Builders of small automated guided vehicles need a drive wheel they can bolt under a chassis and replace as a unit. Two of them, with casters, carry and steer a vehicle by the difference of their speeds, often turning on the spot. We want a sprung planetary drive wheel module for this. It is sold through dealers, whose workshops have hand tools but no press.

It works two shifts a day indoors, at 5 to 40 °C, on dusty concrete that is mopped damp. It must not mark the floor. When power fails it must stop the vehicle and hold it.

The chassis is a flat plate above the module. It takes four M8 screws from above on 164 x 30 mm, the long side in the travel direction, and two M8 bolts 66 mm apart on the long centre line. Further clearance holes in it are acceptable. The servo drive and fuse are in the vehicle. Motor, feedback and any auxiliary supply must unplug.

We are a small machining and assembly shop, with no foundry or press line; two fitters build each module by hand.

| Need | Target or limit |
|---|---|
| Yearly volume | 400 |
| Rated load on the module | 100 kg |
| Supply, motor power | 48 V DC, 400 W |
| Peak torque at the wheel | 50 N m |
| Speed | at least 1 m/s |
| Continuous pull at the floor | at least 250 N |
| Floor following from loaded height | ±7 mm, load within ±30 % |
| Stop on power loss, 100 kg from full speed | within 0.25 m |
| Free play at the tread | at most 1 mm |
| Length in travel direction | at most 220 mm |
| Width along the axle | at most 225 mm |
| Height from floor, unloaded, over everything | at most 265 mm |
| Ground clearance | at least 15 mm |
| Mass | at most 12 kg |
| Tyre and spring change | hand tools only; tyre with the module in place |

# The design

**What the wheel has to carry**

The rated load is 981 N. A 150 mm wheel turns 50 N m into 50/0.075 = 667 N at the floor, and this pull sizes the guides more than the load does. A third case is the suspension at the end of its travel, where the spring pushes with 1,265 N.

**A ratio between two limits**

A 400 W servo motor in the 60 mm frame gives 1.27 N m at 3,000 rpm and 2.62 N m at peak. With an assumed efficiency of 0.92, the peak torque asks for a ratio of at least 50/(2.62 x 0.92) = 20.7. At 1 m/s the wheel turns at 127 rpm, so the ratio may not exceed 3,000/127 = 23.6.

One planetary stage with a fixed carrier would need a ring with about 374 teeth round an 18-tooth sun, or 374 mm at module 1. Two stages with sun 18, planets 24 and ring 66 fit inside the wheel. I let both rings turn with the wheel and fix the second carrier. The ratio is (1 + 66/18)² - 1 = 20.8. With fixed rings and a turning output carrier, the wheel would need a separate hub round the gear housing. Here the toothed ring is the hub.

Beside the wheel, the same gears and bearings would add about the tyre's 50 mm to a width of 202 mm, which breaks the 225 mm limit. They go inside.

**Bearings under the tread**

Two 70 x 90 x 10 mm ball bearings stand either side of the second stage, 26.5 and 56.5 mm from the rod plane. The tread centre is at 54 mm, between them, so the wheel doesn't overhang its bearings. The outer rings turn under the load and are pressed in. The inner rings slide onto ground seats on the spindle and on a bridge, whose lip takes out the bearings' play over a picked shim.

The spindle and its bridge are the fixed carrier. At peak, the second sun gets 2.62 x 4.67 = 12.2 N m, or 12.2/(3 x 0.009) = 450 N at each planet. Suns and planets are case-hardened 16MnCr5. Both rings are 42CrMo4, left at the bar's 300 HB and broached right through. Their flank pressure at peak is estimated at 420 MPa, still to be tested.

The first carrier is pressed on the second sun and floats with it, and the first sun slides in the coupling on a 7 mm hexagon. Its 0.04 mm of play lets the sun centre itself among the planets but adds to the free play.

**Sliding on rods, not swinging on an arm**

Inside 220 mm a swing arm can be about 130 mm long. Even with its pivot only 30 mm above the floor, near the clearance limit, a peak pull of 667 N would change the wheel load by 667 x 30/130 = 154 N. That is half of the 294 N, or 30 % of 981 N, which the brief allows for following the floor. Upright guides don't couple pull and load in this way.

The wheel load acts 54 mm from the rods. That couple puts 981 x 54/69.5 = 762 N on the upper pair of bushings and as much on the lower. Plain bushings with a friction of 0.15 would drag 0.15 x 1,524 = 229 N, 23 % of the load before the spring adds its share. Ball bushings drag an estimated 20 N.

The rods are 20 mm hardened, chromed shafting, 140 mm apart. Peak pull, load and yaw together bend each by up to 90 N m where it enters the top plate. Round the M8 thread that is 90,000/765 = 118 MPa. A 16 mm rod would see about 240 MPa and bend 2.4 times as far.

**One spring, sunk at both ends**

A 5 mm wire, 32 mm outside and 11 active coils give 29 N/mm. Preloaded by 25 mm, the spring carries 100 kg at 8.4 mm of the 18 mm travel. It is 96 mm long as fitted. Pockets of 18 mm in the plate and 26 mm in the block hide 44 mm of that; without them the module would be 282 mm high.

Between each rod's bushings, a circlip holds a polyurethane ring for either end of travel. The buffers may give 2 mm more, and the coils still have 11 mm left before they close.

**Stopping without power**

A spring-applied brake of 56 x 14 mm sits in the hollow spindle, on a square of the coupling, where it adds nothing behind the motor. Its 1.3 N m become 27 N m at the wheel, or 360 N at the floor. From 1.13 m/s, 100 kg has 64 J: 64/360 = 0.18 m.

**Bar, plate and one mould**

At 400 a year, without a foundry, most metal parts come from bar and plate. Block and top plate are milled 6061-T6; a steel block would add about 3 kg and pass the mass limit. The two guide bores are machined in one set-up, as are the spindle's and the motor's pilots. Round parts are turned, with related seats ground in one holding. The socket bracket is laser-cut and bent once.

The tyre is polyurethane, cast on a steel rim with three grooves and a knurl, and needs the one mould.

Motor, brake, bearings, bushings, seals, plain pins and screws are bought.

**Three leads to one bracket**

Power, encoder and brake leads end in keyed M17, M12 and M8 sockets on a bracket behind the block. The sockets enter from below, already wired. The brake's lead passes through a channel in the block. The vehicle's harness takes up the travel in a slack loop.

**Building and servicing it**

The guides go into the block first, then the collars, the spring and the top plate. The rod screws reach 31 mm into the rods, more than the 25 mm of preload, so they draw the plate down and let it off again without a press. A pin spanner holds each rod from below.

The reducer is built on its spindle, greased and closed, then screwed to the block. The motor follows; a key through a hole in the block's underside tightens its coupling. The closed brake keeps the clamp screw facing that hole. The wheel goes on last with six M5 screws, and comes off the same way with the drive still shut.

**Check against the brief**

- Rated load, 100 kg: carried at 8.4 mm of travel, with 762/2 = 381 N on each lower bushing against 1.0 kN static. Life at two shifts a day isn't shown; it must be calculated for bushings, gears, spring and the rods' notches.
- Yearly volume, 400: not shown; the machining and fitting hours must be added up.
- 48 V, 400 W: met by the motor.
- Peak torque, 50 N m: to be tested. The calculation gives just 50 N m, so an efficiency below 0.92 would miss it and call for a stronger motor or a higher ratio, up to 23.6.
- Speed: met, 1.13 m/s.
- Continuous pull: met, 1.27 x 20.8 x 0.92/0.075 = 324 N.
- Floor following: met by calculation. At 7 mm the spring changes by 203 N and drag adds 20 N, together 23 %.
- Stop on power loss: 0.18 m calculated, plus the brake's closing time, which its maker must confirm is under 0.07/1.13 = 0.06 s; to be tested on a damp floor, as it needs a friction of 360/981 = 0.37. The closed brake then holds against 360 N.
- Free play: to be tested; estimated at 25 arcminutes, 0.5 mm at the tread.
- Length 195 mm, width 202.5 mm: met.
- Height: met, 226 mm to the plate and 238 mm over the rod screws.
- Ground clearance: met, 22 mm under the access plug.
- Mass: met on an estimate of 9.7 kg; to be weighed.
- Tyre and spring change: met; for the spring, the module comes off the chassis.
- Chassis holes and unplugging: met, by M8 threads on 164 x 30 mm, two 9 mm holes 66 mm apart and three sockets.
- Dust, damp and temperature: bearings, bushings and gears are sealed, but the spring's lower pocket is open upward and can collect water. It needs a drain, which isn't in the model yet. The heat of motor and brake at 40 °C must be calculated; all to be tested.
- Non-marking tread: to be tested on the customer's floor.

The lower bushings are the weakest link. At peak pull with the suspension on its buffers, each carries up to √(619² + 672²) = 914 N against a static rating of 1.0 kN. Without any pull, they reach that rating at a wheel load of 2.6 kN, well before the estimated 5 kN that squeezes the buffers by their full 2 mm. Side forces in turning aren't counted yet. This stays open: the lower bushings need a higher static rating, and the buyer must say which kerbs the wheel will meet. Until then, hard kerbs at speed are out of bounds.

Peak pull also needs a friction of 667/981 = 0.68, before the module's own weight helps; on a dusty floor the tyre will slip first. The chassis needs two relief holes of at least 16 mm for the rod screws and their washers, which are 15 mm across and 12 mm high. On the buffers, 60 mm remain between the power socket's mouth and the chassis, so the harness may need angled plugs.

design.py (build123d, millimetres) builds the pieces and their assembly, and ends with product, the parts list, where each made piece names the folder of its shop programs. Its other words: bodies: what moves as one, the first standing still; joins: how the copies of a body hold; joints: a tree, each at 0 in the pose drawn; stops: copies that meet at the end of a range; couples: gears, screws, belts and cables; springs: their two ends; cables: drawn only; order: each copy with the way it comes from, and how far; show: about six seconds of the product at work; stands: false if it is held, hung or bolted down; mounted: what a wall, door or bench holds; planet: wheels on a carrier; part_of: the larger machine; in_place: wound, tied or threaded where it sits; carries: the load of its use; yearly: how many are made in a year; spec: the ratings, loads, sizes and flows of such a product; drives: what moves each axis; tools: tool points with their payload; tolerances: datums, sizes and fits that matter, by piece. Part 1 of 2:

FILE: design.py
"""Sprung planetary drive wheel module for an automated guided vehicle, 48 V, 400 W."""
import math

from build123d import *


# Z is up, Y the travel direction and X the axle; the rods stand in the plane X = 0. Round pieces of the drive
# are built along their own Z; a station U_... is a distance along the axle from the rods toward the wheel.

EDGE, FINE_EDGE = 0.5, 0.3  # broken edges
LEAD_IN = 0.8
SLIP = 0.04  # a pilot's clearance, off the shaft
G6 = 0.02  # the clearance of a ground sliding fit, off the shaft
PRESS = 0.04  # a press fit's interference, on the shaft
PITCH = {3: 0.5, 4: 0.7, 5: 0.8, 6: 1.0, 8: 1.25}
CORE = {3: 2.5, 4: 3.3, 5: 4.2, 6: 5.0, 8: 6.8}
CLEAR = {3: 3.4, 4: 4.5, 5: 5.5, 6: 6.6, 8: 9.0}
COUNTERBORE = {5: 10, 6: 11}

# Wheel
TYRE_D, TYRE_W, TYRE_OUTER_R, TYRE_INNER_R = 150, 50, 3.5, 1.5
TREAD_W, TREAD_CROWN = 26, 0.5  # the flat band between two seams; the shoulders fall away from it
AXLE_Z = TYRE_D / 2
RIM_D, RIM_BORE = 133, 102
RIM_SKIRT_BORE, RIM_WEB = 127, 17
KEY_W, KEY_DEPTH, KEY_PITCH = 4, 1, 12  # three grooves in the rim's knurled bed key the tyre
RIM_SCREW_CIRCLE, RIM_SCREWS, RIM_SCREW_ANGLE, RIM_COUNTERBORE_DEPTH = 118, 6, 4.5, 5.5
U_WHEEL = 29
U_RIM_FACE = U_WHEEL + TYRE_W
U_RIM_SEAT = U_RIM_FACE - RIM_WEB

# Block; heights are from the axle
BLOCK_W, BLOCK_T, BLOCK_TOP, BLOCK_BOTTOM = 186, 45, 78, 52
BLOCK_KNEE, BLOCK_SLOPE, BLOCK_CORNER_R = 12.5, 38, 12
BLOCK_FOOT = BLOCK_W / 2 - (BLOCK_BOTTOM - BLOCK_KNEE) / math.tan(math.radians(BLOCK_SLOPE))
RECESS_D, RECESS_DEPTH = 98, 18.5
MOTOR_POCKET_PLAY, MOTOR_POCKET_DEPTH = 0.5, 8
ACCESS_D, PLUG_L, PLUG_RIB = 9, 6, 0.15  # the way to the coupling's screw
LEAD_HOLE_D, LEAD_CIRCLE, LEAD_ANGLE, LEAD_CHANNEL_DEPTH = 12, 84, 200, 14  # the way of the brake's lead and its socket

# Top plate
PLATE_L, PLATE_W, PLATE_T, PLATE_CORNER = 195, 45, 21, 4.5
PLATE_GAP = 52
CHASSIS_THREADS = [(x, y) for x in (-82, 82) for y in (-15, 15)]  # M8
CHASSIS_HOLES = [(-33, 0), (33, 0)]  # clear for M8

# Guides: hard-chromed shafting in linear ball bushings, a flanged one above and a compact one below, 70 mm apart.
# The lower ones (C0 1.0 kN) carry 0.4 kN under the rated load and 0.85 kN at peak torque; the slide drags about 20 N.
ROD_D, ROD_SPACING = 20, 140
ROD_RECESS = 16  # the rod's clamped end face takes 60 N m, and this socket the rest of the 90 at peak torque
ROD_SCREW_L, ROD_THREAD_DEPTH = 40, 34  # threaded to the head: 31 mm in the rod let the spring's 25 mm of preload down
SPANNER_HOLE_D, SPANNER_SPAN, SPANNER_DEPTH, ROD_TAIL = 4, 11, 5, 1.5  # a pin spanner holds the rod's lower end while its screw is tightened
SLEEVE_SQUARE, SLEEVE_FLANGE_D, SLEEVE_FLANGE_T = 42, 54, 8  # LMK20UU
SLEEVE_D, SLEEVE_L, SLEEVE_SCREW_CIRCLE, SLEEVE_COUNTERBORE, SLEEVE_THREAD_DEPTH = 32, 34, 43, (9, 5.1), 14.5
GUIDE_BUSH = (ROD_D, 28, 30)  # KH2030
GUIDE_BUSH_SEAT = GUIDE_BUSH[1] - 0.015  # K7, the seat of a KH bushing in light metal
COLLAR_D, COLLAR_T, COLLAR_EDGE_R, COLLAR_BORE = 38, 4.5, 1, ROD_D + 0.5
LOCK_WASHER, FLAT_WASHER = (8.1, 12.7, 2), (8.4, 15, 1.6)  # DIN 7980 and ISO 7092, for M8

# Stops, between each rod's bushings: a circlip with a washer and a polyurethane ring on either side
TRAVEL = 18  # to the buffers, which give 2 mm more under about 5 kN
ROD_CLIP = (19, 2.6, 1.2)  # DIN 471 20: groove, width from it, thickness
STOP_WASHER, SEAT_WASHER = (20.1, 28, 2), (22.1, SLEEVE_D - 0.1, 2)  # DIN 988
BUFFER_BORE, BUFFER_D, BUFFER_T, REBOUND_T = ROD_D - 0.3, 27, 5, 3  # both rings grip the rod
ROD_XS = (-ROD_SPACING / 2, ROD_SPACING / 2)
Z_BLOCK_TOP = AXLE_Z + BLOCK_TOP
Z_PLATE = Z_BLOCK_TOP + PLATE_GAP
Z_REBOUND = Z_BLOCK_TOP - SLEEVE_L - REBOUND_T
Z_CLIP = Z_REBOUND - STOP_WASHER[2] - ROD_CLIP[2]
Z_BUFFER = Z_CLIP - STOP_WASHER[2] - BUFFER_T
Z_SEAT = Z_BUFFER - TRAVEL - SEAT_WASHER[2]
Z_BUSH = Z_SEAT - FINE_EDGE - GUIDE_BUSH[2]
Z_ROD = Z_BUSH - ROD_TAIL
ROD_L, GUIDE_DEPTH = Z_PLATE + ROD_RECESS - Z_ROD, Z_BLOCK_TOP - Z_SEAT

# Spring: 29 N/mm; 735 N extended, the rated 100 kg at 8.4 mm, 1265 N on the buffers and 1325 N with them squeezed, 11 mm short of solid.
# Shear with the curvature factor is 690 MPa under the rated load and 930 MPa at most; it is ground, shot peened and preset.
SPRING_D, SPRING_WIRE, SPRING_COILS = 32, 5, 11
SPRING_FREE, SPRING_POCKET_D, PLATE_POCKET, BLOCK_POCKET = 121, 34, 18, 26
SPRING_L = PLATE_GAP + PLATE_POCKET + BLOCK_POCKET

# Gears: two planetary stages, rings as output, second carrier fixed
MODULE, PRESSURE_ANGLE, BACKLASH = 1, 20, 0.04  # backlash is what each wheel's teeth are thinned by
SUN_TEETH, PLANET_TEETH, PLANETS = 18, 24, 3
RING_TEETH = SUN_TEETH + 2 * PLANET_TEETH
FIRST_FACE, SECOND_FACE = 10, 18
PIN_CIRCLE = MODULE * (SUN_TEETH + PLANET_TEETH)
SUN_D, PLANET_D = MODULE * (SUN_TEETH + 2), MODULE * (PLANET_TEETH + 2)
RING_TIP_D, RING_ROOT_D = MODULE * (RING_TEETH - 1.6), MODULE * (RING_TEETH + 2.5)
SPLINE_D, SPLINE_BORE = MODULE * SUN_TEETH, MODULE * (SUN_TEETH - 2)
STAGE = RING_TEETH / SUN_TEETH
RATIO = (1 + STAGE) ** 2 - 1  # 20.8 : 1
FIRST_PLANET_TURNS = (1 + STAGE) * RING_TEETH / PLANET_TEETH  # on its pin, for a turn of the wheel

# Bearings, seals and washers as bore, outside, width
MAIN_BEARING = (70, 90, 10)  # 6814
MAIN_SEAT_D = MAIN_BEARING[0] - G6  # the inner rings stand still under the load, and slide on by hand
INPUT_BEARING = (17, 26, 5)  # 6803
LIP_SEAL, INPUT_SEAL = (75, 90, 8), (17, 23, 3)  # DIN 3760, and the ring that keeps the grease off the brake
FIRST_NEEDLES, SECOND_NEEDLES = (10, 14, 10), (10, 14, 15)  # HK1010, HK1015
PLANET_BORE = FIRST_NEEDLES[1] - 0.02  # N6, the seat of an ISO 3245 drawn cup in steel, which presses it to size
PLANET_WASHER, SUN_WASHER = (10.1, 16, 0.5), (9.1, 15, 1)  # DIN 988
BEARING_SHIM = (MAIN_BEARING[0] + 0.2, LIP_SEAL[0], 0.5)  # picked from 0.4 to 0.9 thick to take out the main bearings' play
SEALING_DISC_T, SEALING_DISC_SPREAD = 1, 0.15  # DIN 470, drawn as flattened; it shuts the coupling against the grease
CLIP_PLAY, PLANET_FLOAT, SUN_FLOAT = 0.1, 0.2, 0.5
RING_O_RING, CAP_O_RING = (87, 1.5), (45, 1.5)  # bore, cord
O_GROOVE_W, O_GROOVE_DEPTH = 2, 1.15  # 23 % squeeze

# Servo motor in the 60 mm frame: 50 mm pilot, four holes on a 70 mm circle, shaft 14 x 30
MOTOR_SQUARE, MOTOR_CORNER_R, MOTOR_FLANGE_T, MOTOR_BODY_L = 60, 7, 6, 67
MOTOR_PILOT_D, MOTOR_PILOT_L, MOTOR_SCREW_CIRCLE, MOTOR_SHAFT_D, MOTOR_SHAFT_L = 50, 3, 70, 14, 30
MOTOR_FLUTE_D, MOTOR_REAR_SHIELD, ROTOR_D, ROTOR_L = 13, 14, 28, 40
ENCODER_D, ENCODER_L = 48, 19
POWER_GLAND, ENCODER_GLAND, GLAND_REACH = (14, 42), (11, 74), 39  # diameter, distance behind the flange
MOTOR_TORQUE, MOTOR_PEAK, MOTOR_RPM, EFFICIENCY = 1.27, 2.62, 3000, 0.92

# Spring-applied brake in the spindle, on a square of the coupling. Its 1.3 N m hold 27 N m at the wheel:
# 360 N at the floor, which stop 100 kg from full speed in 0.2 m.
BRAKE_D, BRAKE_BORE, BRAKE_L, BRAKE_MAGNET_L, BRAKE_PLATE_T = 56, 24, 14, 8, 2
BRAKE_DISC_D, BRAKE_DISC_T, BRAKE_HUB_D, BRAKE_SQUARE, BRAKE_SQUARE_L, BRAKE_PLAY = 43, 2, 23, 20, 4.5, 0.1
BRAKE_SCREW_CIRCLE, BRAKE_SCREWS, BRAKE_SPACER_D, BRAKE_THREAD_DEPTH, BRAKE_POCKET = 50, 3, 5.5, 7, 17.5
BRAKE_LEAD_D, BRAKE_LEAD_CIRCLE = 3.5, 48
BRAKE_AIR_GAP = 0.2  # it is drawn released, as it runs

# Stations along the axle
U_MOTOR = -BLOCK_T / 2 + MOTOR_POCKET_DEPTH
U_SPINDLE = BLOCK_T / 2 - RECESS_DEPTH
SPINDLE_FLANGE_T = 8
U_HUB = U_SPINDLE + SPINDLE_FLANGE_T + 1
U_REAR_BEARING = U_HUB + LIP_SEAL[2] + 0.5
U_SECOND = U_REAR_BEARING + MAIN_BEARING[2] + 1
U_FRONT_BEARING = U_SECOND + SECOND_FACE + 1
U_SHIM = U_FRONT_BEARING + MAIN_BEARING[2]
U_LIP = U_SHIM + BEARING_SHIM[2]
U_FIRST = U_LIP + 2
U_CAGE = U_SECOND - PLANET_WASHER[2]
U_BRIDGE = U_SECOND + SECOND_FACE + PLANET_WASHER[2] + PLANET_FLOAT
U_HUB_FACE = U_FIRST + 4.5
U_INPUT_BEARING = U_SPINDLE + BRAKE_POCKET
U_INPUT_SHOULDER = U_INPUT_BEARING + INPUT_BEARING[2]
U_INPUT_SEAL = U_INPUT_SHOULDER + 1
U_BRAKE = U_INPUT_BEARING - BRAKE_L
U_BRAKE_DISC = U_INPUT_BEARING - BRAKE_PLATE_T - BRAKE_DISC_T - BRAKE_AIR_GAP / 2

# Spindle, whose three posts and the bridge on them are the fixed carrier
SPINDLE_SCREW_CIRCLE, SPINDLE_SCREWS, SPINDLE_COUNTERBORE_DEPTH = 86, 6, 9
SPINDLE_DOWEL, SPINDLE_DOWEL_ANGLE, SPINDLE_DOWEL_SEAT = (5, 10), 90, 4.98
CAGE_D, CAGE_BORE, PLANET_ROOM_D = 62, 22, 29
POST_SCREW_CIRCLE, POST_ANGLE, POST_THREAD_DEPTH = 46, 30, 15
PIN_D, PIN_L, PIN_DEPTH = 10, 32, 8
PIN_SEAT, PIN_DRILL = PIN_D - 0.03, PIN_D - 0.2  # the pins are the needles' h6 races, so their holes are reamed under size
BRIDGE_BORE, PILOT_L, BRIDGE_PIN_HOLE = 28, 5, 10.05  # a pilot on the posts centres the bridge, and the pins only clock it
BRIDGE_WEB, BRIDGE_RECESS_D, BRIDGE_LIP_T, BRIDGE_COUNTERBORE_DEPTH = 6.3, 62, 1.5, 3.3

# Hub, and the end plate into which the first ring is pressed
HUB_BORE = MAIN_BEARING[1] - 0.03  # N7: the outer rings turn under the load
HUB_D, HUB_FLANGE_D, HUB_FLANGE_T, HUB_SHOULDER_D = 96, 126, 9, 85
RING_SCREW_CIRCLE, RING_SCREWS, RING_THREAD_DEPTH = 96, 6, 8
RING_DOWEL, RING_DOWEL_ANGLES = (3, 10), (30, 210)
RING_D = 80  # its press fit holds about 80 N m, against the first stage's 10
RING_FLANGE_D, RING_FLANGE_T, RING_SPIGOT_L, RING_STEP_D, RING_STEP_L, RING_NOSE_D = 101.6, 4.5, 6, 88, 3, 76
RING_SHOULDER_D, RING_HEADROOM_D, RING_WALL, RING_WEB, RING_BORE = 70.5, 58, 8.5, 5.5, 40
CAP_THREAD_DEPTH, CAP_DRILL_DEPTH = 6.2, 7.5  # blind, so that no grease passes the O-ring
U_RING = U_HUB_FACE - RING_SPIGOT_L
U_RING_STEP = U_HUB_FACE + RING_FLANGE_T + RING_STEP_L

# Hub cap
CAP_D, CAP_CROWN_D, CAP_PROUD, CAP_SKIRT_PROUD, CAP_FOOT_R, CAP_EDGE_R = 101.4, 81, 13, 0.5, 4, 1.2
CAP_SCREW_CIRCLE, CAP_SCREWS, CAP_COUNTERBORE_DEPTH = 65, 3, 5
CAP_SKIRT_T, CAP_CROWN_T = 3, 8
PAD_D, PAD_L, PAD_DEPTH = 12, 6, 4
U_CAP_TOP = U_RIM_FACE + CAP_PROUD
U_CAP = U_RIM_FACE + CAP_SKIRT_PROUD - CAP_SKIRT_T
U_CAP_SEAT = U_CAP_TOP - CAP_CROWN_T
U_PAD = U_CAP_SEAT + PAD_DEPTH - PAD_L
U_RING_WALL = U_CAP_SEAT - RING_WALL
U_RING_GROOVE = U_RING + 1.5

# Coupling, input shaft and first carrier
CLAMP_D, CLAMP_L, CLAMP_JAW_L, CLAMP_SLIT = 34, 17, 13, 1.5
CLAMP_SCREW_OFFSET, CLAMP_SCREW_SEAT, WASHER_RECESS, WASHER_PLAY = 11, 6, 0.3, 0.2
INPUT_SEAT_D, INPUT_SHOULDER_D, COUPLING_NOSE_D = INPUT_BEARING[0] + 0.01, 19, INPUT_SEAL[0] - SLIP  # k5, and the seal's track
HEX_AF, HEX_L, INPUT_D, SUN_BORE = 7, 11.5, 9, 9.5
HEX_PLACE, HEX_SOCKET_PLACE = 0.01, 0.008  # plus or minus, on each finished flat: the hexagon slides, and the first sun floats on it
CARRIER_D, CARRIER_T, PIN_HEAD_D, PIN_HEAD_T = 60, 5, 14, 1.8
U_COUPLING = U_MOTOR + MOTOR_PILOT_L + 1
U_CLAMP_SCREW = U_COUPLING + CLAMP_JAW_L / 2
U_SQUARE_END = U_INPUT_BEARING - 1
U_COUPLING_FLOOR = U_MOTOR + MOTOR_SHAFT_L + 2.5
U_COUPLING_END = U_SECOND - SUN_WASHER[2]
U_INPUT = U_SECOND - HEX_L
U_CARRIER = U_FIRST - PLANET_WASHER[2] - CARRIER_T
U_PIN_HEAD = U_FIRST + FIRST_FACE + PLANET_WASHER[2] + PLANET_FLOAT

# Socket bracket on the back of the block. The sockets come wired to their leads, and go in from below.
BRACKET_W, BRACKET_FOOT, BRACKET_SHELF, BRACKET_T, BRACKET_BEND_R, BRACKET_CORNER_R = 46, 26, 88, 3, 3, 4
BRACKET_X, BRACKET_TOP, BRACKET_SCREW_SPAN, BRACKET_SCREW_DROP, BRACKET_THREAD_DEPTH = -70, 52, 36, 19, 9
SOCKETS = BRAKE_SOCKET, POWER_SOCKET, ENCODER_SOCKET = (8, 1, 16), (20, 1.5, 44), (12, 1, 75)  # panel thread, pitch, distance from the block
POWER_MOUTH_D = 17  # M17 x 1 for the plug's nut
SOCKET_FRONT, SOCKET_FLANGE_T, SOCKET_BOOT_L, SOCKET_HOLE_PLAY = 10, 3, 10, 0.3
BRACKET_SCREW_XS = (BRACKET_X - BRACKET_SCREW_SPAN / 2, BRACKET_X + BRACKET_SCREW_SPAN / 2)
UP, DOWN = (Align.CENTER, Align.CENTER, Align.MIN), (Align.CENTER, Align.CENTER, Align.MAX)


class Round(float):
    """The radius of a corner in a half section; a plain number there is a chamfer."""


def from_station(origin, *corners):
    """The corners (diameter, station, edge) of a turned piece, measured from its own back face."""
    return [(d, u - origin, *edge) for d, u, *edge in corners]


def sleeve(bore, outside, length, edge=0.0):
    ease = (edge,) if edge else ()
    return [(bore, 0, *ease), (outside, 0, *ease), (outside, length, *ease), (bore, length, *ease)]


RIM = from_station(
    U_WHEEL,
    (RIM_SKIRT_BORE, U_WHEEL, LEAD_IN), (RIM_D, U_WHEEL), (RIM_D, U_RIM_FACE), (RIM_BORE, U_RIM_FACE, EDGE),
    (RIM_BORE, U_RIM_SEAT, LEAD_IN), (RIM_SKIRT_BORE, U_RIM_SEAT))
TYRE = [
    (RIM_D, 0), (TYRE_D - 2 * TREAD_CROWN, 0, Round(TYRE_INNER_R)), (TYRE_D, (TYRE_W - TREAD_W) / 2), (TYRE_D, (TYRE_W + TREAD_W) / 2),
    (TYRE_D - 2 * TREAD_CROWN, TYRE_W, Round(TYRE_OUTER_R)), (RIM_D, TYRE_W)]
COLLAR = [(COLLAR_BORE, 0), (COLLAR_D, 0, EDGE), (COLLAR_D, COLLAR_T, Round(COLLAR_EDGE_R)), (COLLAR_BORE, COLLAR_T)]
BUFFER, REBOUND_PAD = sleeve(BUFFER_BORE, BUFFER_D, BUFFER_T), sleeve(BUFFER_BORE, BUFFER_D, REBOUND_T)
ROD = [(0, 0), (ROD_D - G6, 0, LEAD_IN), (ROD_D - G6, ROD_L, EDGE), (0, ROD_L)]
SPINDLE = from_station(
    U_SPINDLE,
    (BRAKE_D, U_SPINDLE, LEAD_IN), (RECESS_D - SLIP, U_SPINDLE, LEAD_IN),
    (RECESS_D - SLIP, U_SPINDLE + SPINDLE_FLANGE_T, EDGE), (LIP_SEAL[0], U_SPINDLE + SPINDLE_FLANGE_T),
    (LIP_SEAL[0], U_REAR_BEARING, LEAD_IN), (MAIN_SEAT_D, U_REAR_BEARING), (MAIN_SEAT_D, U_CAGE, EDGE),
    (CAGE_D, U_CAGE), (CAGE_D, U_BRIDGE, EDGE), (BRIDGE_BORE - G6, U_BRIDGE), (BRIDGE_BORE - G6, U_BRIDGE + PILOT_L, EDGE),
    (CAGE_BORE, U_BRIDGE + PILOT_L, EDGE), (CAGE_BORE, U_INPUT_SEAL + INPUT_SEAL[2]), (INPUT_SEAL[1], U_INPUT_SEAL + INPUT_SEAL[2]),
    (INPUT_SEAL[1], U_INPUT_SHOULDER, FINE_EDGE), (INPUT_BEARING[1], U_INPUT_SHOULDER),
    (INPUT_BEARING[1], U_INPUT_BEARING, FINE_EDGE), (BRAKE_D, U_INPUT_BEARING))
BRIDGE = from_station(
    U_BRIDGE,
    (BRIDGE_BORE, U_BRIDGE, EDGE), (MAIN_SEAT_D, U_BRIDGE, EDGE), (MAIN_SEAT_D, U_LIP),
    (BEARING_SHIM[1], U_LIP), (BEARING_SHIM[1], U_LIP + BRIDGE_LIP_T, FINE_EDGE),
    (BRIDGE_RECESS_D, U_LIP + BRIDGE_LIP_T, EDGE), (BRIDGE_RECESS_D, U_BRIDGE + BRIDGE_WEB),
    (BRIDGE_BORE, U_BRIDGE + BRIDGE_WEB, EDGE))
HUB = from_station(
    U_HUB,
    (HUB_BORE, U_HUB, LEAD_IN), (HUB_D, U_HUB, EDGE), (HUB_D, U_RIM_SEAT - HUB_FLANGE_T, Round(2)),
    (HUB_FLANGE_D, U_RIM_SEAT - HUB_FLANGE_T, EDGE), (HUB_FLANGE_D, U_RIM_SEAT, EDGE), (RIM_BORE - SLIP, U_RIM_SEAT, Round(0.6)),
    (RIM_BORE - SLIP, U_HUB_FACE, EDGE), (HUB_BORE, U_HUB_FACE, LEAD_IN), (HUB_BORE, U_FRONT_BEARING),
    (HUB_SHOULDER_D, U_FRONT_BEARING), (HUB_SHOULDER_D, U_SECOND + SECOND_FACE, Round(EDGE)),
    (RING_TIP_D, U_SECOND + SECOND_FACE, FINE_EDGE), (RING_TIP_D, U_SECOND, FINE_EDGE), (HUB_SHOULDER_D, U_SECOND, Round(EDGE)),
    (HUB_SHOULDER_D, U_REAR_BEARING + MAIN_BEARING[2]), (HUB_BORE, U_REAR_BEARING + MAIN_BEARING[2]))
FIRST_RING = sleeve(RING_TIP_D, RING_D + PRESS, FIRST_FACE, FINE_EDGE)
END_PLATE = from_station(
    U_RING,
    (RING_D, U_RING, EDGE), (HUB_BORE - SLIP, U_RING, FINE_EDGE), (HUB_BORE - SLIP, U_HUB_FACE),
    (RING_FLANGE_D, U_HUB_FACE), (RING_FLANGE_D, U_HUB_FACE + RING_FLANGE_T, FINE_EDGE),
    (RING_STEP_D, U_HUB_FACE + RING_FLANGE_T), (RING_STEP_D, U_RING_STEP, FINE_EDGE),
    (RING_NOSE_D - SLIP, U_RING_STEP, Round(1)), (RING_NOSE_D - SLIP, U_CAP_SEAT, LEAD_IN),
    (RING_BORE, U_CAP_SEAT, EDGE), (RING_BORE, U_CAP_SEAT - RING_WEB), (RING_HEADROOM_D, U_CAP_SEAT - RING_WEB),
    (RING_HEADROOM_D, U_RING_WALL), (RING_SHOULDER_D, U_RING_WALL), (RING_SHOULDER_D, U_FIRST + FIRST_FACE), (RING_D, U_FIRST + FIRST_FACE))
CAP = from_station(
    U_CAP,
    (RING_NOSE_D, U_CAP, EDGE), (CAP_D, U_CAP, EDGE), (CAP_D, U_CAP + CAP_SKIRT_T, EDGE),
    (CAP_CROWN_D, U_CAP + CAP_SKIRT_T, Round(CAP_FOOT_R)), (CAP_CROWN_D, U_CAP_TOP, Round(CAP_EDGE_R)), (0, U_CAP_TOP),
    (0, U_CAP_SEAT + PAD_DEPTH), (PAD_D, U_CAP_SEAT + PAD_DEPTH), (PAD_D, U_CAP_SEAT, EDGE), (RING_NOSE_D, U_CAP_SEAT))
PAD = [(0, 0), (PAD_D + PRESS, 0, EDGE), (PAD_D + PRESS, PAD_L, EDGE), (0, PAD_L)]
COUPLING = from_station(
    U_COUPLING,
    (MOTOR_SHAFT_D, U_COUPLING, EDGE), (CLAMP_D, U_COUPLING, EDGE), (CLAMP_D, U_COUPLING + CLAMP_L, EDGE),
    (BRAKE_HUB_D, U_COUPLING + CLAMP_L), (BRAKE_HUB_D, U_SQUARE_END, FINE_EDGE), (INPUT_SHOULDER_D, U_SQUARE_END),
    (INPUT_SHOULDER_D, U_INPUT_BEARING), (INPUT_SEAT_D, U_INPUT_BEARING), (INPUT_SEAT_D, U_INPUT_SHOULDER), (COUPLING_NOSE_D, U_INPUT_SEAL),
    (COUPLING_NOSE_D, U_COUPLING_END + WASHER_RECESS, FINE_EDGE), (SUN_WASHER[1] + WASHER_PLAY, U_COUPLING_END + WASHER_RECESS),
    (SUN_WASHER[1] + WASHER_PLAY, U_COUPLING_END), (HEX_AF, U_COUPLING_END, EDGE), (HEX_AF, U_COUPLING_FLOOR),
    (MOTOR_SHAFT_D, U_COUPLING_FLOOR))
INPUT_SHAFT = from_station(
    U_INPUT,
    (0, U_INPUT), (INPUT_D, U_INPUT, 1.2), (INPUT_D, U_FIRST), (SUN_D, U_FIRST, FINE_EDGE),
    (SUN_D, U_FIRST + FIRST_FACE, FINE_EDGE), (INPUT_D, U_FIRST + FIRST_FACE, Round(1)),
    (INPUT_D, U_PAD - SUN_FLOAT, 1), (0, U_PAD - SUN_FLOAT))
SECOND_SUN = from_station(
    U_SECOND,
    (SUN_BORE, U_SECOND), (SUN_D, U_SECOND, FINE_EDGE), (SUN_D, U_CARRIER), (SPLINE_D + PRESS, U_CARRIER),
    (SPLINE_D + PRESS, U_FIRST - SUN_WASHER[2], FINE_EDGE), (SUN_BORE, U_FIRST - SUN_WASHER[2], FINE_EDGE))
CARRIER = sleeve(SPLINE_BORE, CARRIER_D, CARRIER_T, FINE_EDGE)
FIRST_PLANET = sleeve(PLANET_BORE, PLANET_D, FIRST_FACE, FINE_EDGE)
SECOND_PLANET = sleeve(PLANET_BORE, PLANET_D, SECOND_FACE, FINE_EDGE)
HEADED_PIN = from_station(
    U_CARRIER,
    (0, U_CARRIER), (PIN_D, U_CARRIER, EDGE), (PIN_D, U_PIN_HEAD), (PIN_HEAD_D, U_PIN_HEAD),
    (PIN_HEAD_D, U_PIN_HEAD + PIN_HEAD_T, FINE_EDGE), (0, U_PIN_HEAD + PIN_HEAD_T))

# Grooves as inner diameter, outer diameter, start and width
ROD_CLIP_GROOVE = (ROD_CLIP[0], ROD_D, Z_CLIP - Z_ROD, ROD_CLIP[2] + CLIP_PLAY)
TYRE_KEYS = [(RIM_D - 2 * KEY_DEPTH, RIM_D, (TYRE_W - KEY_W) / 2 + k * KEY_PITCH, KEY_W) for k in (-1, 0, 1)]
RING_SEAL_GROOVE = (HUB_BORE - 2 * O_GROOVE_DEPTH, HUB_BORE, U_RING_GROOVE - U_RING, O_GROOVE_W)
CAP_SEAL_GROOVE = (sum(CAP_O_RING) - O_GROOVE_W, sum(CAP_O_RING) + O_GROOVE_W, U_CAP_SEAT - O_GROOVE_DEPTH - U_RING, O_GROOVE_DEPTH)

BLOCK_OUTLINE = [
    (-BLOCK_W / 2, BLOCK_TOP), (-BLOCK_W / 2, -BLOCK_KNEE), (-BLOCK_FOOT, -BLOCK_BOTTOM),
    (BLOCK_FOOT, -BLOCK_BOTTOM), (BLOCK_W / 2, -BLOCK_KNEE), (BLOCK_W / 2, BLOCK_TOP)]


def polar(radius, degrees):
    return radius * math.cos(math.radians(degrees)), radius * math.sin(math.radians(degrees))


def angles(count, start=0.0):
    return [start + 360 * k / count for k in range(count)]


def half_section(corners):
    """The sketch that a turned piece is revolved from."""
    with BuildSketch(Plane.XZ) as section:
        Polygon(*[(d / 2, z) for d, z, *_ in corners], align=None)
        for d, z, *edge in corners:
            if edge:
                corner = section.vertices().sort_by_distance((d / 2, z, 0))[0]
                (fillet if isinstance(edge[0], Round) else chamfer)(corner, float(edge[0]))
    return section.sketch


def groove_section(inner, outer, start, width):
    return half_section([(inner, start), (outer, start), (outer, start + width), (inner, start + width)])


def flank(teeth, thinning, root_d, tip_d, steps=2):
    """Radius and half angle of an involute tooth, from the root or the base circle to the tip."""
    def involute(angle):
        return math.tan(angle) - angle
    pressure = math.radians(PRESSURE_ANGLE)
    base = MODULE * teeth / 2 * math.cos(pressure)
    half = (math.pi / 2 - thinning / MODULE) / teeth + involute(pressure)
    low = max(base, root_d / 2)
    radii = [low + (tip_d / 2 - low) * k / steps for k in range(steps + 1)]
    return [(r, math.degrees(half - involute(math.acos(base / r)))) for r in radii]


def gear_sketch(teeth, thinning, root_d, tip_d, z=0.0, start=0.0):
    """A spur gear's outline, with a tooth at the start angle."""
    side, root = flank(teeth, thinning, root_d, tip_d), root_d / 2
    foot, step, edges = side[0][1], 360 / teeth, []
    for at in angles(teeth, start):
        rising, falling = [polar(r, at - a) for r, a in side], [polar(r, at + a) for r, a in side[::-1]]
        edges += [Edge.make_three_point_arc(*rising), Edge.make_three_point_arc(*falling),
                  Edge.make_three_point_arc(rising[-1], polar(tip_d / 2, at), falling[0]),
                  Edge.make_three_point_arc(polar(root, at + foot), polar(root, at + step / 2), polar(root, at + step - foot))]
        if side[0][0] > root:
            edges += [Edge.make_line(polar(root, at - foot), rising[0]), Edge.make_line(falling[-1], polar(root, at + foot))]
    return Pos(0, 0, z) * Face(Wire(edges))


def tooth_gaps(teeth, z=0.0):
    """What the hob takes out of a blank."""
    blank = Face(Wire.make_circle(MODULE * (teeth + 4) / 2, Plane.XY.offset(z)))
    return blank - gear_sketch(teeth, BACKLASH, MODULE * (teeth - 2.5), MODULE * (teeth + 2.2), z)


RING_BROACH = dict(teeth=RING_TEETH, thinning=-BACKLASH, root_d=RING_TIP_D - 0.4, tip_d=RING_ROOT_D, start=180 / RING_TEETH)
SPLINE_BROACH = dict(teeth=SUN_TEETH, thinning=BACKLASH / 2, root_d=SPLINE_BORE - 0.4, tip_d=SPLINE_D)


def drill_depth(size, thread_depth):
    return thread_depth + 3 * PITCH[size]


def blind_thread(size, depth):
    """A tapped hole over its tap drill, at the current locations."""
    Hole(size / 2, depth)
    Hole(CORE[size] / 2, drill_depth(size, depth))


def bore(diameter, depth, lead_in=EDGE):
    """A flat-bottomed seat with a chamfered mouth, at the current locations."""
    Hole(diameter / 2, depth)
    Cone(diameter / 2, diameter / 2 + lead_in, lead_in, align=DOWN, mode=Mode.SUBTRACT)


def facing_down(z):
    return Plane((0, 0, z), x_dir=(1, 0, 0), z_dir=(0, 0, -1))


def make_top_plate():
    with BuildPart() as plate:
        with BuildSketch() as outline:
            Rectangle(PLATE_L, PLATE_W)
            chamfer(outline.vertices(), PLATE_CORNER)
        extrude(amount=PLATE_T)
        chamfer(plate.edges().filter_by(Plane.XY), EDGE)
        with Locations(facing_down(0)):
            bore(SPRING_POCKET_D, PLATE_POCKET)
            with Locations([(x, 0) for x in ROD_XS]):
                bore(ROD_D, ROD_RECESS)
                Hole(CLEAR[8] / 2)
            with Locations(CHASSIS_HOLES):
                Hole(CLEAR[8] / 2)
            with Locations(CHASSIS_THREADS):
                Hole(8 / 2)
    return plate.part


def make_guide_rod():
    with BuildPart() as rod:
        revolve(half_section(ROD), Axis.Z)
        revolve(groove_section(*ROD_CLIP_GROOVE), Axis.Z, mode=Mode.SUBTRACT)
        with Locations((0, 0, ROD_L)):
            blind_thread(8, ROD_THREAD_DEPTH)
        with Locations(facing_down(0)), PolarLocations(SPANNER_SPAN / 2, 2):
            Hole(SPANNER_HOLE_D / 2, SPANNER_DEPTH)
    return rod.part


def turned(corners):
    with BuildPart() as piece:
        revolve(half_section(corners), Axis.Z)
    return piece.part


def make_spring():
    """The room that its coils take, as fitted."""
    return turned(sleeve(SPRING_D - 2 * SPRING_WIRE, SPRING_D, SPRING_L))


def make_collar():
    return turned(COLLAR)


def make_buffer():
    return turned(BUFFER)


def make_rebound_pad():
    return turned(REBOUND_PAD)


def make_block():
    """Its Z is the axle and its Y is up."""
    front, back = Plane.XY.offset(BLOCK_T / 2), facing_down(-BLOCK_T / 2)
    top = Plane((0, BLOCK_TOP, 0), x_dir=(1, 0, 0), z_dir=(0, 1, 0))
    underside = Plane((CLAMP_SCREW_OFFSET, -BLOCK_BOTTOM, U_CLAMP_SCREW), x_dir=(1, 0, 0), z_dir=(0, -1, 0))
    pocket = MOTOR_SQUARE + 2 * MOTOR_POCKET_PLAY
    with BuildPart() as block:
        with BuildSketch() as outline:
            Polygon(*BLOCK_OUTLINE, align=None)
            fillet(outline.vertices().filter_by_position(Axis.Y, -BLOCK_BOTTOM - 1, 0), BLOCK_CORNER_R)
        extrude(amount=BLOCK_T / 2, both=True)
        chamfer(block.edges().filter_by(Plane.XY), EDGE)
        # seat of the spindle
        with Locations(front):
            bore(RECESS_D, RECESS_DEPTH)
        with Locations((*polar(SPINDLE_SCREW_CIRCLE / 2, SPINDLE_DOWEL_ANGLE), U_SPINDLE)):
            Hole(SPINDLE_DOWEL[0] / 2, SPINDLE_DOWEL[1] / 2 + 2)
        # seat of the motor
        with BuildSketch(back):
            RectangleRounded(pocket, pocket, MOTOR_CORNER_R + MOTOR_POCKET_PLAY)
        extrude(amount=-MOTOR_POCKET_DEPTH, mode=Mode.SUBTRACT)
        with Locations(facing_down(U_MOTOR)):
            bore(MOTOR_PILOT_D, BLOCK_T)
            with PolarLocations(MOTOR_SCREW_CIRCLE / 2, 4, 45):
                Hole(5 / 2)
        with Locations(back):
            with PolarLocations(SPINDLE_SCREW_CIRCLE / 2, SPINDLE_SCREWS):
                CounterBoreHole(CLEAR[6] / 2, COUNTERBORE[6] / 2, SPINDLE_COUNTERBORE_DEPTH)
            with Locations([(x, BRACKET_SCREW_DROP - BRACKET_TOP) for x in BRACKET_SCREW_XS]):
                blind_thread(4, BRACKET_THREAD_DEPTH)
        with Locations(underside):
            bore(ACCESS_D, BLOCK_BOTTOM - MOTOR_SHAFT_D, FINE_EDGE)
        # way of the brake's lead
        with BuildSketch(Plane.XY.offset(U_SPINDLE)):
            SlotCenterPoint(polar(LEAD_CIRCLE / 4, LEAD_ANGLE), polar(LEAD_CIRCLE / 2, LEAD_ANGLE), LEAD_HOLE_D)
        extrude(amount=-LEAD_CHANNEL_DEPTH, mode=Mode.SUBTRACT)
        with Locations(back), Locations(polar(LEAD_CIRCLE / 2, -LEAD_ANGLE)):
            bore(LEAD_HOLE_D, BLOCK_T - RECESS_DEPTH, FINE_EDGE)
        # spring pocket and guides; the step in each guide bore carries the buffer's seat
        with Locations(top):
            bore(SPRING_POCKET_D, BLOCK_POCKET)
            with Locations([(x, 0) for x in ROD_XS]):
                bore(SLEEVE_D, GUIDE_DEPTH)
                with PolarLocations(SLEEVE_SCREW_CIRCLE / 2, 4, 45):
                    blind_thread(5, SLEEVE_THREAD_DEPTH)
            with Locations([(x, 0, -GUIDE_DEPTH) for x in ROD_XS]):
                bore(GUIDE_BUSH_SEAT, BLOCK_TOP + BLOCK_BOTTOM - GUIDE_DEPTH, FINE_EDGE)
    return block.part


def make_spindle():
    floor, post_top = U_CAGE - U_SPINDLE, U_BRIDGE - U_SPINDLE
    with BuildPart() as spindle:
        revolve(half_section(SPINDLE), Axis.Z)
        with BuildSketch(Plane.XY.offset(floor)):
            with PolarLocations(PIN_CIRCLE / 2, PLANETS, 90):
                Circle(PLANET_ROOM_D / 2)
        extrude(amount=post_top + PILOT_L - floor, mode=Mode.SUBTRACT)
        with Locations((0, 0, floor)), PolarLocations(PIN_CIRCLE / 2, PLANETS, 90):
            bore(PIN_SEAT, PIN_DEPTH, FINE_EDGE)
            Hole(PIN_DRILL / 2, PIN_DEPTH + 1)
        with Locations((0, 0, post_top)), PolarLocations(POST_SCREW_CIRCLE / 2, PLANETS, POST_ANGLE):
            blind_thread(6, POST_THREAD_DEPTH)
        with Locations(facing_down(BRAKE_POCKET)), PolarLocations(BRAKE_SCREW_CIRCLE / 2, BRAKE_SCREWS, -POST_ANGLE):
            blind_thread(3, BRAKE_THREAD_DEPTH)
        with PolarLocations(SPINDLE_SCREW_CIRCLE / 2, SPINDLE_SCREWS):
            Hole(6 / 2)
        with Locations(facing_down(0)), Locations(polar(SPINDLE_SCREW_CIRCLE / 2, -SPINDLE_DOWEL_ANGLE)):
            Hole(SPINDLE_DOWEL_SEAT / 2, SPINDLE_DOWEL[1] / 2)
    return spindle.part


def make_bridge():
    with BuildPart() as bridge:
        revolve(half_section(BRIDGE), Axis.Z)
        with Locations((0, 0, BRIDGE_WEB)), PolarLocations(POST_SCREW_CIRCLE / 2, PLANETS, POST_ANGLE):
            CounterBoreHole(CLEAR[6] / 2, COUNTERBORE[6] / 2, BRIDGE_COUNTERBORE_DEPTH, BRIDGE_WEB)
        with Locations(facing_down(0)), PolarLocations(PIN_CIRCLE / 2, PLANETS, -90):
            bore(BRIDGE_PIN_HOLE, BRIDGE_WEB, FINE_EDGE)
    return bridge.part


def make_bearing_shim():
    return make_washer(*BEARING_SHIM)


def make_hub():
    with BuildPart() as hub:
        revolve(half_section(HUB), Axis.Z)
        extrude(gear_sketch(**RING_BROACH, z=U_SECOND - U_HUB), SECOND_FACE, dir=(0, 0, 1), mode=Mode.SUBTRACT)
        with PolarLocations(RIM_SCREW_CIRCLE / 2, RIM_SCREWS, RIM_SCREW_ANGLE):
            Hole(5 / 2)
        with Locations((0, 0, U_HUB_FACE - U_HUB)):
            with PolarLocations(RING_SCREW_CIRCLE / 2, RING_SCREWS):
                blind_thread(3, RING_THREAD_DEPTH)
            with Locations([polar(RING_SCREW_CIRCLE / 2, a) for a in RING_DOWEL_ANGLES]):
                Hole(RING_DOWEL[0] / 2, RING_DOWEL[1] - RING_FLANGE_T + 1)
    return hub.part


def make_first_ring():
    with BuildPart() as ring:
        revolve(half_section(FIRST_RING), Axis.Z)
        extrude(gear_sketch(**RING_BROACH), FIRST_FACE, dir=(0, 0, 1), mode=Mode.SUBTRACT)
    return ring.part


def make_end_plate():
    with BuildPart() as plate:
        revolve(half_section(END_PLATE), Axis.Z)
        for groove in (RING_SEAL_GROOVE, CAP_SEAL_GROOVE):
            revolve(groove_section(*groove), Axis.Z, mode=Mode.SUBTRACT)
        with PolarLocations(RING_SCREW_CIRCLE / 2, RING_SCREWS):
            Hole(CLEAR[3] / 2)
        with Locations([polar(RING_SCREW_CIRCLE / 2, a) for a in RING_DOWEL_ANGLES]):
            Hole(RING_DOWEL[0] / 2)
        with Locations((0, 0, U_CAP_SEAT - U_RING)), PolarLocations(CAP_SCREW_CIRCLE / 2, CAP_SCREWS):
            Hole(5 / 2, CAP_THREAD_DEPTH)
            Hole(CORE[5] / 2, CAP_DRILL_DEPTH)
    return plate.part


def make_hub_cap():
    with BuildPart() as cap:
        revolve(half_section(CAP), Axis.Z)
        with Locations((0, 0, U_CAP_TOP - U_CAP)):
            with PolarLocations(CAP_SCREW_CIRCLE / 2, CAP_SCREWS):
                CounterBoreHole(CLEAR[5] / 2, COUNTERBORE[5] / 2, CAP_COUNTERBORE_DEPTH)
                bore(COUNTERBORE[5], CAP_COUNTERBORE_DEPTH, FINE_EDGE)
            # M5 jacking threads
            with PolarLocations(CAP_SCREW_CIRCLE / 2, CAP_SCREWS, 180 / CAP_SCREWS):
                bore(5, CAP_CROWN_T, FINE_EDGE)
    return cap.part


def make_thrust_pad():
    return turned(PAD)


def make_rim():
    with BuildPart() as rim:
        revolve(half_section(RIM), Axis.Z)
        for key in TYRE_KEYS:
            revolve(groove_section(*key), Axis.Z, mode=Mode.SUBTRACT)
        with Locations((0, 0, TYRE_W)), PolarLocations(RIM_SCREW_CIRCLE / 2, RIM_SCREWS, RIM_SCREW_ANGLE):
            CounterBoreHole(CLEAR[5] / 2, COUNTERBORE[5] / 2, RIM_COUNTERBORE_DEPTH)
            bore(COUNTERBORE[5], RIM_COUNTERBORE_DEPTH, FINE_EDGE)
    return rim.part


def make_tyre():
    with BuildPart() as tyre:
        revolve(half_section(TYRE), Axis.Z)
        for key in TYRE_KEYS:
            revolve(groove_section(*key), Axis.Z)
    return tyre.part


def make_coupling():
    corner = (Align.MIN, Align.CENTER, Align.MIN)
    across = Plane((CLAMP_SCREW_OFFSET, 0, CLAMP_JAW_L / 2), x_dir=(1, 0, 0), z_dir=(0, -1, 0))
    with BuildPart() as coupling:
        revolve(half_section(COUPLING), Axis.Z)
        with BuildSketch(Plane.XY.offset(U_SQUARE_END - U_COUPLING)):
            Circle(BRAKE_HUB_D)
            Rectangle(BRAKE_SQUARE - BRAKE_PLAY, BRAKE_SQUARE - BRAKE_PLAY, mode=Mode.SUBTRACT)
        extrude(amount=-BRAKE_SQUARE_L, mode=Mode.SUBTRACT)
        with BuildSketch():
            RegularPolygon(HEX_AF / 2, 6, major_radius=False, rotation=30)
        extrude(amount=U_SECOND - U_COUPLING, mode=Mode.SUBTRACT)
        Box(CLAMP_D, CLAMP_SLIT, CLAMP_JAW_L, align=corner, mode=Mode.SUBTRACT)
        with Locations((0, 0, CLAMP_JAW_L)):
            Box(CLAMP_D, 2 * CLAMP_D, CLAMP_SLIT, align=corner, mode=Mode.SUBTRACT)
        with Locations(across.offset(CLAMP_D / 2)):
            Hole(5 / 2)
            Hole(CLEAR[5] / 2, CLAMP_D / 2)
        with BuildSketch(across.offset(CLAMP_SCREW_SEAT)):
            SlotCenterPoint((CLAMP_D / 4, 0), (0, 0), COUNTERBORE[5])
        extrude(amount=CLAMP_D / 2, mode=Mode.SUBTRACT)
    return coupling.part


def make_input_shaft():
    with BuildPart() as shaft:
        revolve(half_section(INPUT_SHAFT), Axis.Z)
        extrude(tooth_gaps(SUN_TEETH, U_FIRST - U_INPUT), FIRST_FACE, dir=(0, 0, 1), mode=Mode.SUBTRACT)
        with BuildSketch():
            Circle(INPUT_D)
            RegularPolygon((HEX_AF - SLIP) / 2, 6, major_radius=False, mode=Mode.SUBTRACT)
        extrude(amount=HEX_L, mode=Mode.SUBTRACT)
    return shaft.part


def hobbed(corners, teeth):
    with BuildPart() as gear:
        revolve(half_section(corners), Axis.Z)
        extrude(tooth_gaps(teeth), max(z for _, z, *_ in corners), dir=(0, 0, 1), mode=Mode.SUBTRACT)
    return gear.part


def make_second_sun():
    """Its teeth run on, shortened, as the spline of the first carrier."""
    return hobbed(SECOND_SUN, SUN_TEETH)


def make_first_planet():
    return hobbed(FIRST_PLANET, PLANET_TEETH)


def make_second_planet():
    return hobbed(SECOND_PLANET, PLANET_TEETH)


def make_first_carrier():
    with BuildPart() as carrier:
        revolve(half_section(CARRIER), Axis.Z)
        extrude(gear_sketch(**SPLINE_BROACH), CARRIER_T, dir=(0, 0, 1), mode=Mode.SUBTRACT)
        with Locations((0, 0, CARRIER_T)), PolarLocations(PIN_CIRCLE / 2, PLANETS):
            bore(PIN_SEAT, CARRIER_T, FINE_EDGE)
    return carrier.part


def make_headed_pin():
    return turned(HEADED_PIN)


def make_socket_bracket():
    """Its foot lies on Y = 0 and its shelf's top on Z = 0."""
    with BuildPart() as bracket:
        with BuildSketch(Plane.YZ) as angle:
            Polygon((0, 0), (0, -BRACKET_FOOT), (BRACKET_T, -BRACKET_FOOT), (BRACKET_T, -BRACKET_T),
                    (BRACKET_SHELF, -BRACKET_T), (BRACKET_SHELF, 0), align=None)
            fillet(angle.vertices().sort_by_distance((0, 0, 0))[0], BRACKET_BEND_R + BRACKET_T)
            fillet(angle.vertices().sort_by_distance((BRACKET_T, -BRACKET_T, 0))[0], BRACKET_BEND_R)
        extrude(amount=BRACKET_W / 2, both=True)
        tips = bracket.edges().filter_by(Axis.Z).group_by(Axis.Y)[-1] + bracket.edges().filter_by(Axis.Y).group_by(Axis.Z)[0]
        fillet(tips, BRACKET_CORNER_R)
        for thread, _, y in SOCKETS:
            with Locations((0, y)):
                Hole((thread + SOCKET_HOLE_PLAY) / 2)
        with Locations(Plane.XZ), Locations([(x - BRACKET_X, -BRACKET_SCREW_DROP) for x in BRACKET_SCREW_XS]):
            Hole(CLEAR[4] / 2)
    return bracket.part


# Bought parts, to their catalogue sizes
SOCKET_HEADS = {3: (5.5, 2.5), 4: (7, 3), 5: (8.5, 4), 6: (10, 5), 8: (13, 6)}  # ISO 4762: head, key


def key_socket(across_flats, top, depth):
    with BuildSketch(Plane.XY.offset(top - depth)) as socket:
        RegularPolygon(across_flats / 2, 6, major_radius=False)
    return socket.sketch


def make_cap_screw(size, length):
    head, key = SOCKET_HEADS[size]
    with BuildPart() as screw:
        revolve(half_section([(0, -length), (size, -length, min(0.12 * size, 0.6)), (size, 0), (head, 0), (head, size, 0.08 * size), (0, size)]), Axis.Z)
        extrude(key_socket(key, size, 0.55 * size), size, mode=Mode.SUBTRACT)
    return screw.part


def make_button_screw(size, length):
    """ISO 7380."""
    head, high = 1.75 * size, 0.55 * size
    with BuildPart() as screw:
        revolve(half_section([(0, -length), (size, -length, 0.1 * size), (size, 0), (head, 0), (head, 0.15 * high),
                              (0.9 * head, 0.4 * high), (0.45 * head, high), (0, high)]), Axis.Z)
        extrude(key_socket(2 * size / 3, high, 0.65 * high), size, mode=Mode.SUBTRACT)
    return screw.part


def plug_section(hole, length):
    """The outside of a push-in plug; its three barbed ribs are drawn as they press on the hole."""
    root, rib, head = hole - 0.6, hole + 2 * PLUG_RIB, hole + 3
    ribs = [(d, length * (k - 3) / 4 + dz) for k in range(3) for d, dz in ((root, -length / 4), (rib, -0.6), (rib, -0.3), (root, -0.3))]
    return [*ribs, (root, 0), (head, 0), (head, 1, EDGE)]


def make_hole_plug(hole, length):
    return turned([(hole - 2.5, -length), *plug_section(hole, length), (0, 1), (0, 0), (hole - 2.5, 0)])


def make_grommet(hole, length, cable):
    """Slit, so that it goes round a lead that has its socket on."""
    with BuildPart() as grommet:
        revolve(half_section([(cable, -length), *plug_section(hole, length), (cable, 1)]), Axis.Z)
        Box(hole, 0.1, 3 * length, align=(Align.MIN, Align.CENTER, Align.CENTER), mode=Mode.SUBTRACT)
    return grommet.part


def make_thin_nut(size):
    with BuildPart() as nut:
        extrude(key_socket(1.5 * size, 0, 0), size / 2)
        Hole(size / 2)
    return nut.part


def make_dowel(diameter, length):
    return turned([(0, 0), (diameter, 0, 0.1 * diameter), (diameter, length, 0.1 * diameter), (0, length)])


def make_sealing_disc(diameter):
    return turned(sleeve(0, diameter + SEALING_DISC_SPREAD, SEALING_DISC_T))

def make_spring_pin(diameter, length):
    """Drawn as it presses on its hole."""
    return make_split_ring(0.6 * diameter, diameter + 2 * SLIP, length, 0.3)


def make_washer(bore_d, outside, thickness):
    return turned(sleeve(bore_d, outside, thickness))


def make_split_ring(bore_d, outside, thickness, gap):
    with BuildPart() as ring:
        revolve(half_section(sleeve(bore_d, outside, thickness)), Axis.Z)
        Box(outside, gap, thickness, align=(Align.MIN, Align.CENTER, Align.MIN), mode=Mode.SUBTRACT)
    return ring.part


def make_circlip(groove, width, thickness):
    """It tapers from its back to the two lugs."""
    r, gap = groove / 2, 12
    with BuildPart() as clip:
        with BuildSketch():
            with Locations((-0.25 * width, 0)):
                Circle(r + 0.75 * width)
            Circle(r, mode=Mode.SUBTRACT)
            with Locations([polar(r + 0.75 * width, a) for a in (-gap, gap)]):
                Circle(0.65 * width)
                Circle(0.3 * width, mode=Mode.SUBTRACT)
            Rectangle(groove, width / 2, align=(Align.MIN, Align.CENTER), mode=Mode.SUBTRACT)
        extrude(amount=thickness)
    return clip.part


def make_o_ring(bore_d, cord):
    with BuildPart() as ring:
        Torus((bore_d + cord) / 2, cord / 2)
    return ring.part


def ball_track(bore_d, outside, width, play=0.0):
    with BuildSketch(Plane.XZ) as track, Locations(((bore_d + outside) / 4, width / 2)):
        Circle(0.28 * (outside - bore_d) / 2 + play)
    return track.sketch


def make_inner_ring(bore_d, outside, width):
    land = bore_d + 0.32 * (outside - bore_d)
    with BuildPart() as ring:
        revolve(half_section([(bore_d, 0, EDGE), (land, 0), (land, width), (bore_d, width, EDGE)]), Axis.Z)
        revolve(ball_track(bore_d, outside, width, SLIP / 2), Axis.Z, mode=Mode.SUBTRACT)
    return ring.part


def make_outer_ring(bore_d, outside, width):
    """With its row of balls and its two seals, which lie back from the faces."""
    lip, land, back = bore_d + 0.32 * (outside - bore_d) + 0.1, outside - 0.32 * (outside - bore_d), 0.3
    with BuildPart() as ring:
        revolve(half_section([(lip, back), (land, back), (land, 0), (outside, 0, EDGE), (outside, width, EDGE),
                              (land, width), (land, width - back), (lip, width - back)]), Axis.Z)
        revolve(ball_track(bore_d, outside, width), Axis.Z)
    return ring.part


def make_pressed_bearing(bore_d, outside, width):
    """A needle cup or compact ball bushing: its thin shell is sold a little over the size of its seat."""
    return turned(sleeve(bore_d + SLIP, outside + PRESS, width, FINE_EDGE))


def make_flanged_bushing():
    """Its flange stands on Z = 0; the seals lie back from both ends."""
    body, seal = SLEEVE_D - G6, (ROD_D + SLEEVE_D) / 2 - 2
    with BuildPart() as bushing:
        revolve(half_section([
            (ROD_D, EDGE - SLEEVE_L), (seal, EDGE - SLEEVE_L), (seal, -SLEEVE_L), (body, -SLEEVE_L, EDGE), (body, 0), (SLEEVE_FLANGE_D, 0),
            (SLEEVE_FLANGE_D, SLEEVE_FLANGE_T, FINE_EDGE), (seal, SLEEVE_FLANGE_T), (seal, SLEEVE_FLANGE_T - EDGE), (ROD_D, SLEEVE_FLANGE_T - EDGE)]), Axis.Z)
        Box(SLEEVE_SQUARE, SLEEVE_SQUARE, 2 * SLEEVE_L, mode=Mode.INTERSECT)
        with Locations((0, 0, SLEEVE_FLANGE_T)), PolarLocations(SLEEVE_SCREW_CIRCLE / 2, 4, 45):
            CounterBoreHole(CLEAR[5] / 2, SLEEVE_COUNTERBORE[0] / 2, SLEEVE_COUNTERBORE[1], SLEEVE_FLANGE_T)
    return bushing.part


def make_lip_seal(shaft, outside, width):
    """The lip faces the grease and is drawn pressed on its track."""
    wall = (outside - shaft) / 10
    heel, back = shaft + 2 * wall / 3, shaft + 8 * wall / 3
    return turned([(heel, 0), (outside, 0), (outside, width, wall / 3), (outside - 2 * wall, width), (outside - 2 * wall, wall), (back, wall),
                   (back, width - wall), (shaft + wall, width - wall), (shaft - wall / 4, width - 2 * wall), (heel, 2 * wall)])


def make_brake():
    """From Z = 0: magnet with its springs, armature, the disc's room between three spacers, and the plate, which retains the input bearing."""
    plate = BRAKE_L - BRAKE_PLATE_T
    with BuildPart() as brake:
        revolve(half_section([
            (BRAKE_BORE, 0, FINE_EDGE), (BRAKE_D - SLIP, 0, FINE_EDGE), (BRAKE_D - SLIP, BRAKE_L, FINE_EDGE), (BRAKE_BORE, BRAKE_L)]), Axis.Z)
        revolve(groove_section(BRAKE_D - 2, BRAKE_D, BRAKE_MAGNET_L, FINE_EDGE), Axis.Z, mode=Mode.SUBTRACT)
        with BuildSketch(Plane.XY.offset(plate)):
            Circle(BRAKE_D / 2)
            with PolarLocations(BRAKE_SCREW_CIRCLE / 2, BRAKE_SCREWS):
                Circle(BRAKE_SPACER_D / 2, mode=Mode.SUBTRACT)
        extrude(amount=-BRAKE_DISC_T - BRAKE_AIR_GAP, mode=Mode.SUBTRACT)
        with PolarLocations(BRAKE_SCREW_CIRCLE / 2, BRAKE_SCREWS):
            Hole(CLEAR[3] / 2)
    return brake.part


def make_brake_disc():
    with BuildPart() as disc:
        with BuildSketch():
            Circle(BRAKE_DISC_D / 2)
        extrude(amount=BRAKE_DISC_T)
        with BuildSketch():
            Rectangle(BRAKE_SQUARE, BRAKE_SQUARE)
            Circle(BRAKE_BORE / 2, mode=Mode.INTERSECT)
        extrude(amount=BRAKE_DISC_T, mode=Mode.SUBTRACT)
    return disc.part


def make_motor_case():
    """Flange face on Z = 0; stator frame, rear shield, encoder cover and two cable glands behind it."""
    with BuildPart() as case:
        with BuildSketch():
            RectangleRounded(MOTOR_SQUARE, MOTOR_SQUARE, MOTOR_CORNER_R)
        extrude(amount=-MOTOR_BODY_L)
        with BuildSketch(Plane.XY.offset(-MOTOR_FLANGE_T)):
            with PolarLocations(MOTOR_SCREW_CIRCLE / 2 + MOTOR_FLUTE_D / 2, 4, 45):
                SlotCenterToCenter(MOTOR_FLUTE_D, MOTOR_FLUTE_D)
        extrude(amount=-MOTOR_BODY_L, mode=Mode.SUBTRACT)
        for z in (-2 * MOTOR_FLANGE_T, MOTOR_REAR_SHIELD - MOTOR_BODY_L + 6):
            with BuildSketch(Plane.XY.offset(z)):
                Circle(MOTOR_SQUARE)
                Rectangle(MOTOR_SQUARE - 2 * EDGE, MOTOR_SQUARE - 2 * EDGE, mode=Mode.SUBTRACT)
            extrude(amount=-EDGE, mode=Mode.SUBTRACT)
        revolve(half_section([(0, 0), (MOTOR_PILOT_D - SLIP, 0), (MOTOR_PILOT_D - SLIP, MOTOR_PILOT_L, EDGE), (0, MOTOR_PILOT_L)]), Axis.Z)
        end = -MOTOR_BODY_L - ENCODER_L
        revolve(half_section([(0, end), (ENCODER_D, end, Round(3)), (ENCODER_D, -MOTOR_BODY_L), (0, -MOTOR_BODY_L)]), Axis.Z)
        for diameter, back in (POWER_GLAND, ENCODER_GLAND):
            with BuildSketch(Plane.YZ.offset(-MOTOR_SHAFT_D)), Locations((0, -back)):
                RegularPolygon(diameter / 2, 6, major_radius=False)
            extrude(amount=MOTOR_SHAFT_D + 4 - GLAND_REACH)
            with BuildSketch(Plane.YZ.offset(-GLAND_REACH)), Locations((0, -back)):
                Circle(diameter / 2 - 1)
            extrude(amount=5)
        with PolarLocations(MOTOR_SCREW_CIRCLE / 2, 4, 45):
            Hole(CLEAR[5] / 2)
        revolve(half_section(rotor_section(0.05)), Axis.Z, mode=Mode.SUBTRACT)
    return case.part


def rotor_section(play=0.0):
    front, rear = -2 * MOTOR_FLANGE_T + play, -2 * MOTOR_FLANGE_T - ROTOR_L - play
    shaft, core, tail = MOTOR_SHAFT_D + 2 * play, ROTOR_D + 10 * play, -MOTOR_BODY_L - ENCODER_L / 2 - play
    return [(0, tail), (shaft, tail), (shaft, rear), (core, rear), (core, front), (shaft, front), (shaft, MOTOR_SHAFT_L, EDGE), (0, MOTOR_SHAFT_L)]


def make_motor_shaft():
    return turned(rotor_section())


def barrel_length(thread):
    """Of a panel socket: through the bracket and its thin nut."""
    return BRACKET_T + thread / 2 + 1


def make_socket(thread, mouth_d, poles):
    """A keyed circular socket for mounting from behind a panel; its flange lies under Z = 0 and its lead leaves below."""
    mouth, depth, wall = barrel_length(thread) + SOCKET_FRONT, SOCKET_FRONT - 1, mouth_d / 10
    with BuildPart() as socket:
        extrude(key_socket(1.25 * thread, 0, SOCKET_FLANGE_T), SOCKET_FLANGE_T)
        Cylinder(thread / 2, barrel_length(thread), align=UP)
        Cylinder(mouth_d / 2, mouth, align=UP)
        Cylinder(0.4 * thread, SOCKET_FLANGE_T + SOCKET_BOOT_L, align=DOWN)
        with BuildSketch(Plane.XY.offset(mouth)):
            Circle(mouth_d / 2 - wall)
            with Locations((mouth_d / 2 - wall, 0)):
                Rectangle(1.5 * wall, wall, mode=Mode.SUBTRACT)
        extrude(amount=-depth, mode=Mode.SUBTRACT)
        with Locations((0, 0, mouth - depth)), PolarLocations(mouth_d / 4.5, poles, 180 / poles):
            Cylinder(max(mouth_d / 4 / poles, 0.4), depth - 3, align=UP)
    return socket.part


def upright(along, back, z):
    """A place along the top plate, behind the rods and above the floor."""
    return Rot(0, 0, -90) * Pos(along, back, z)
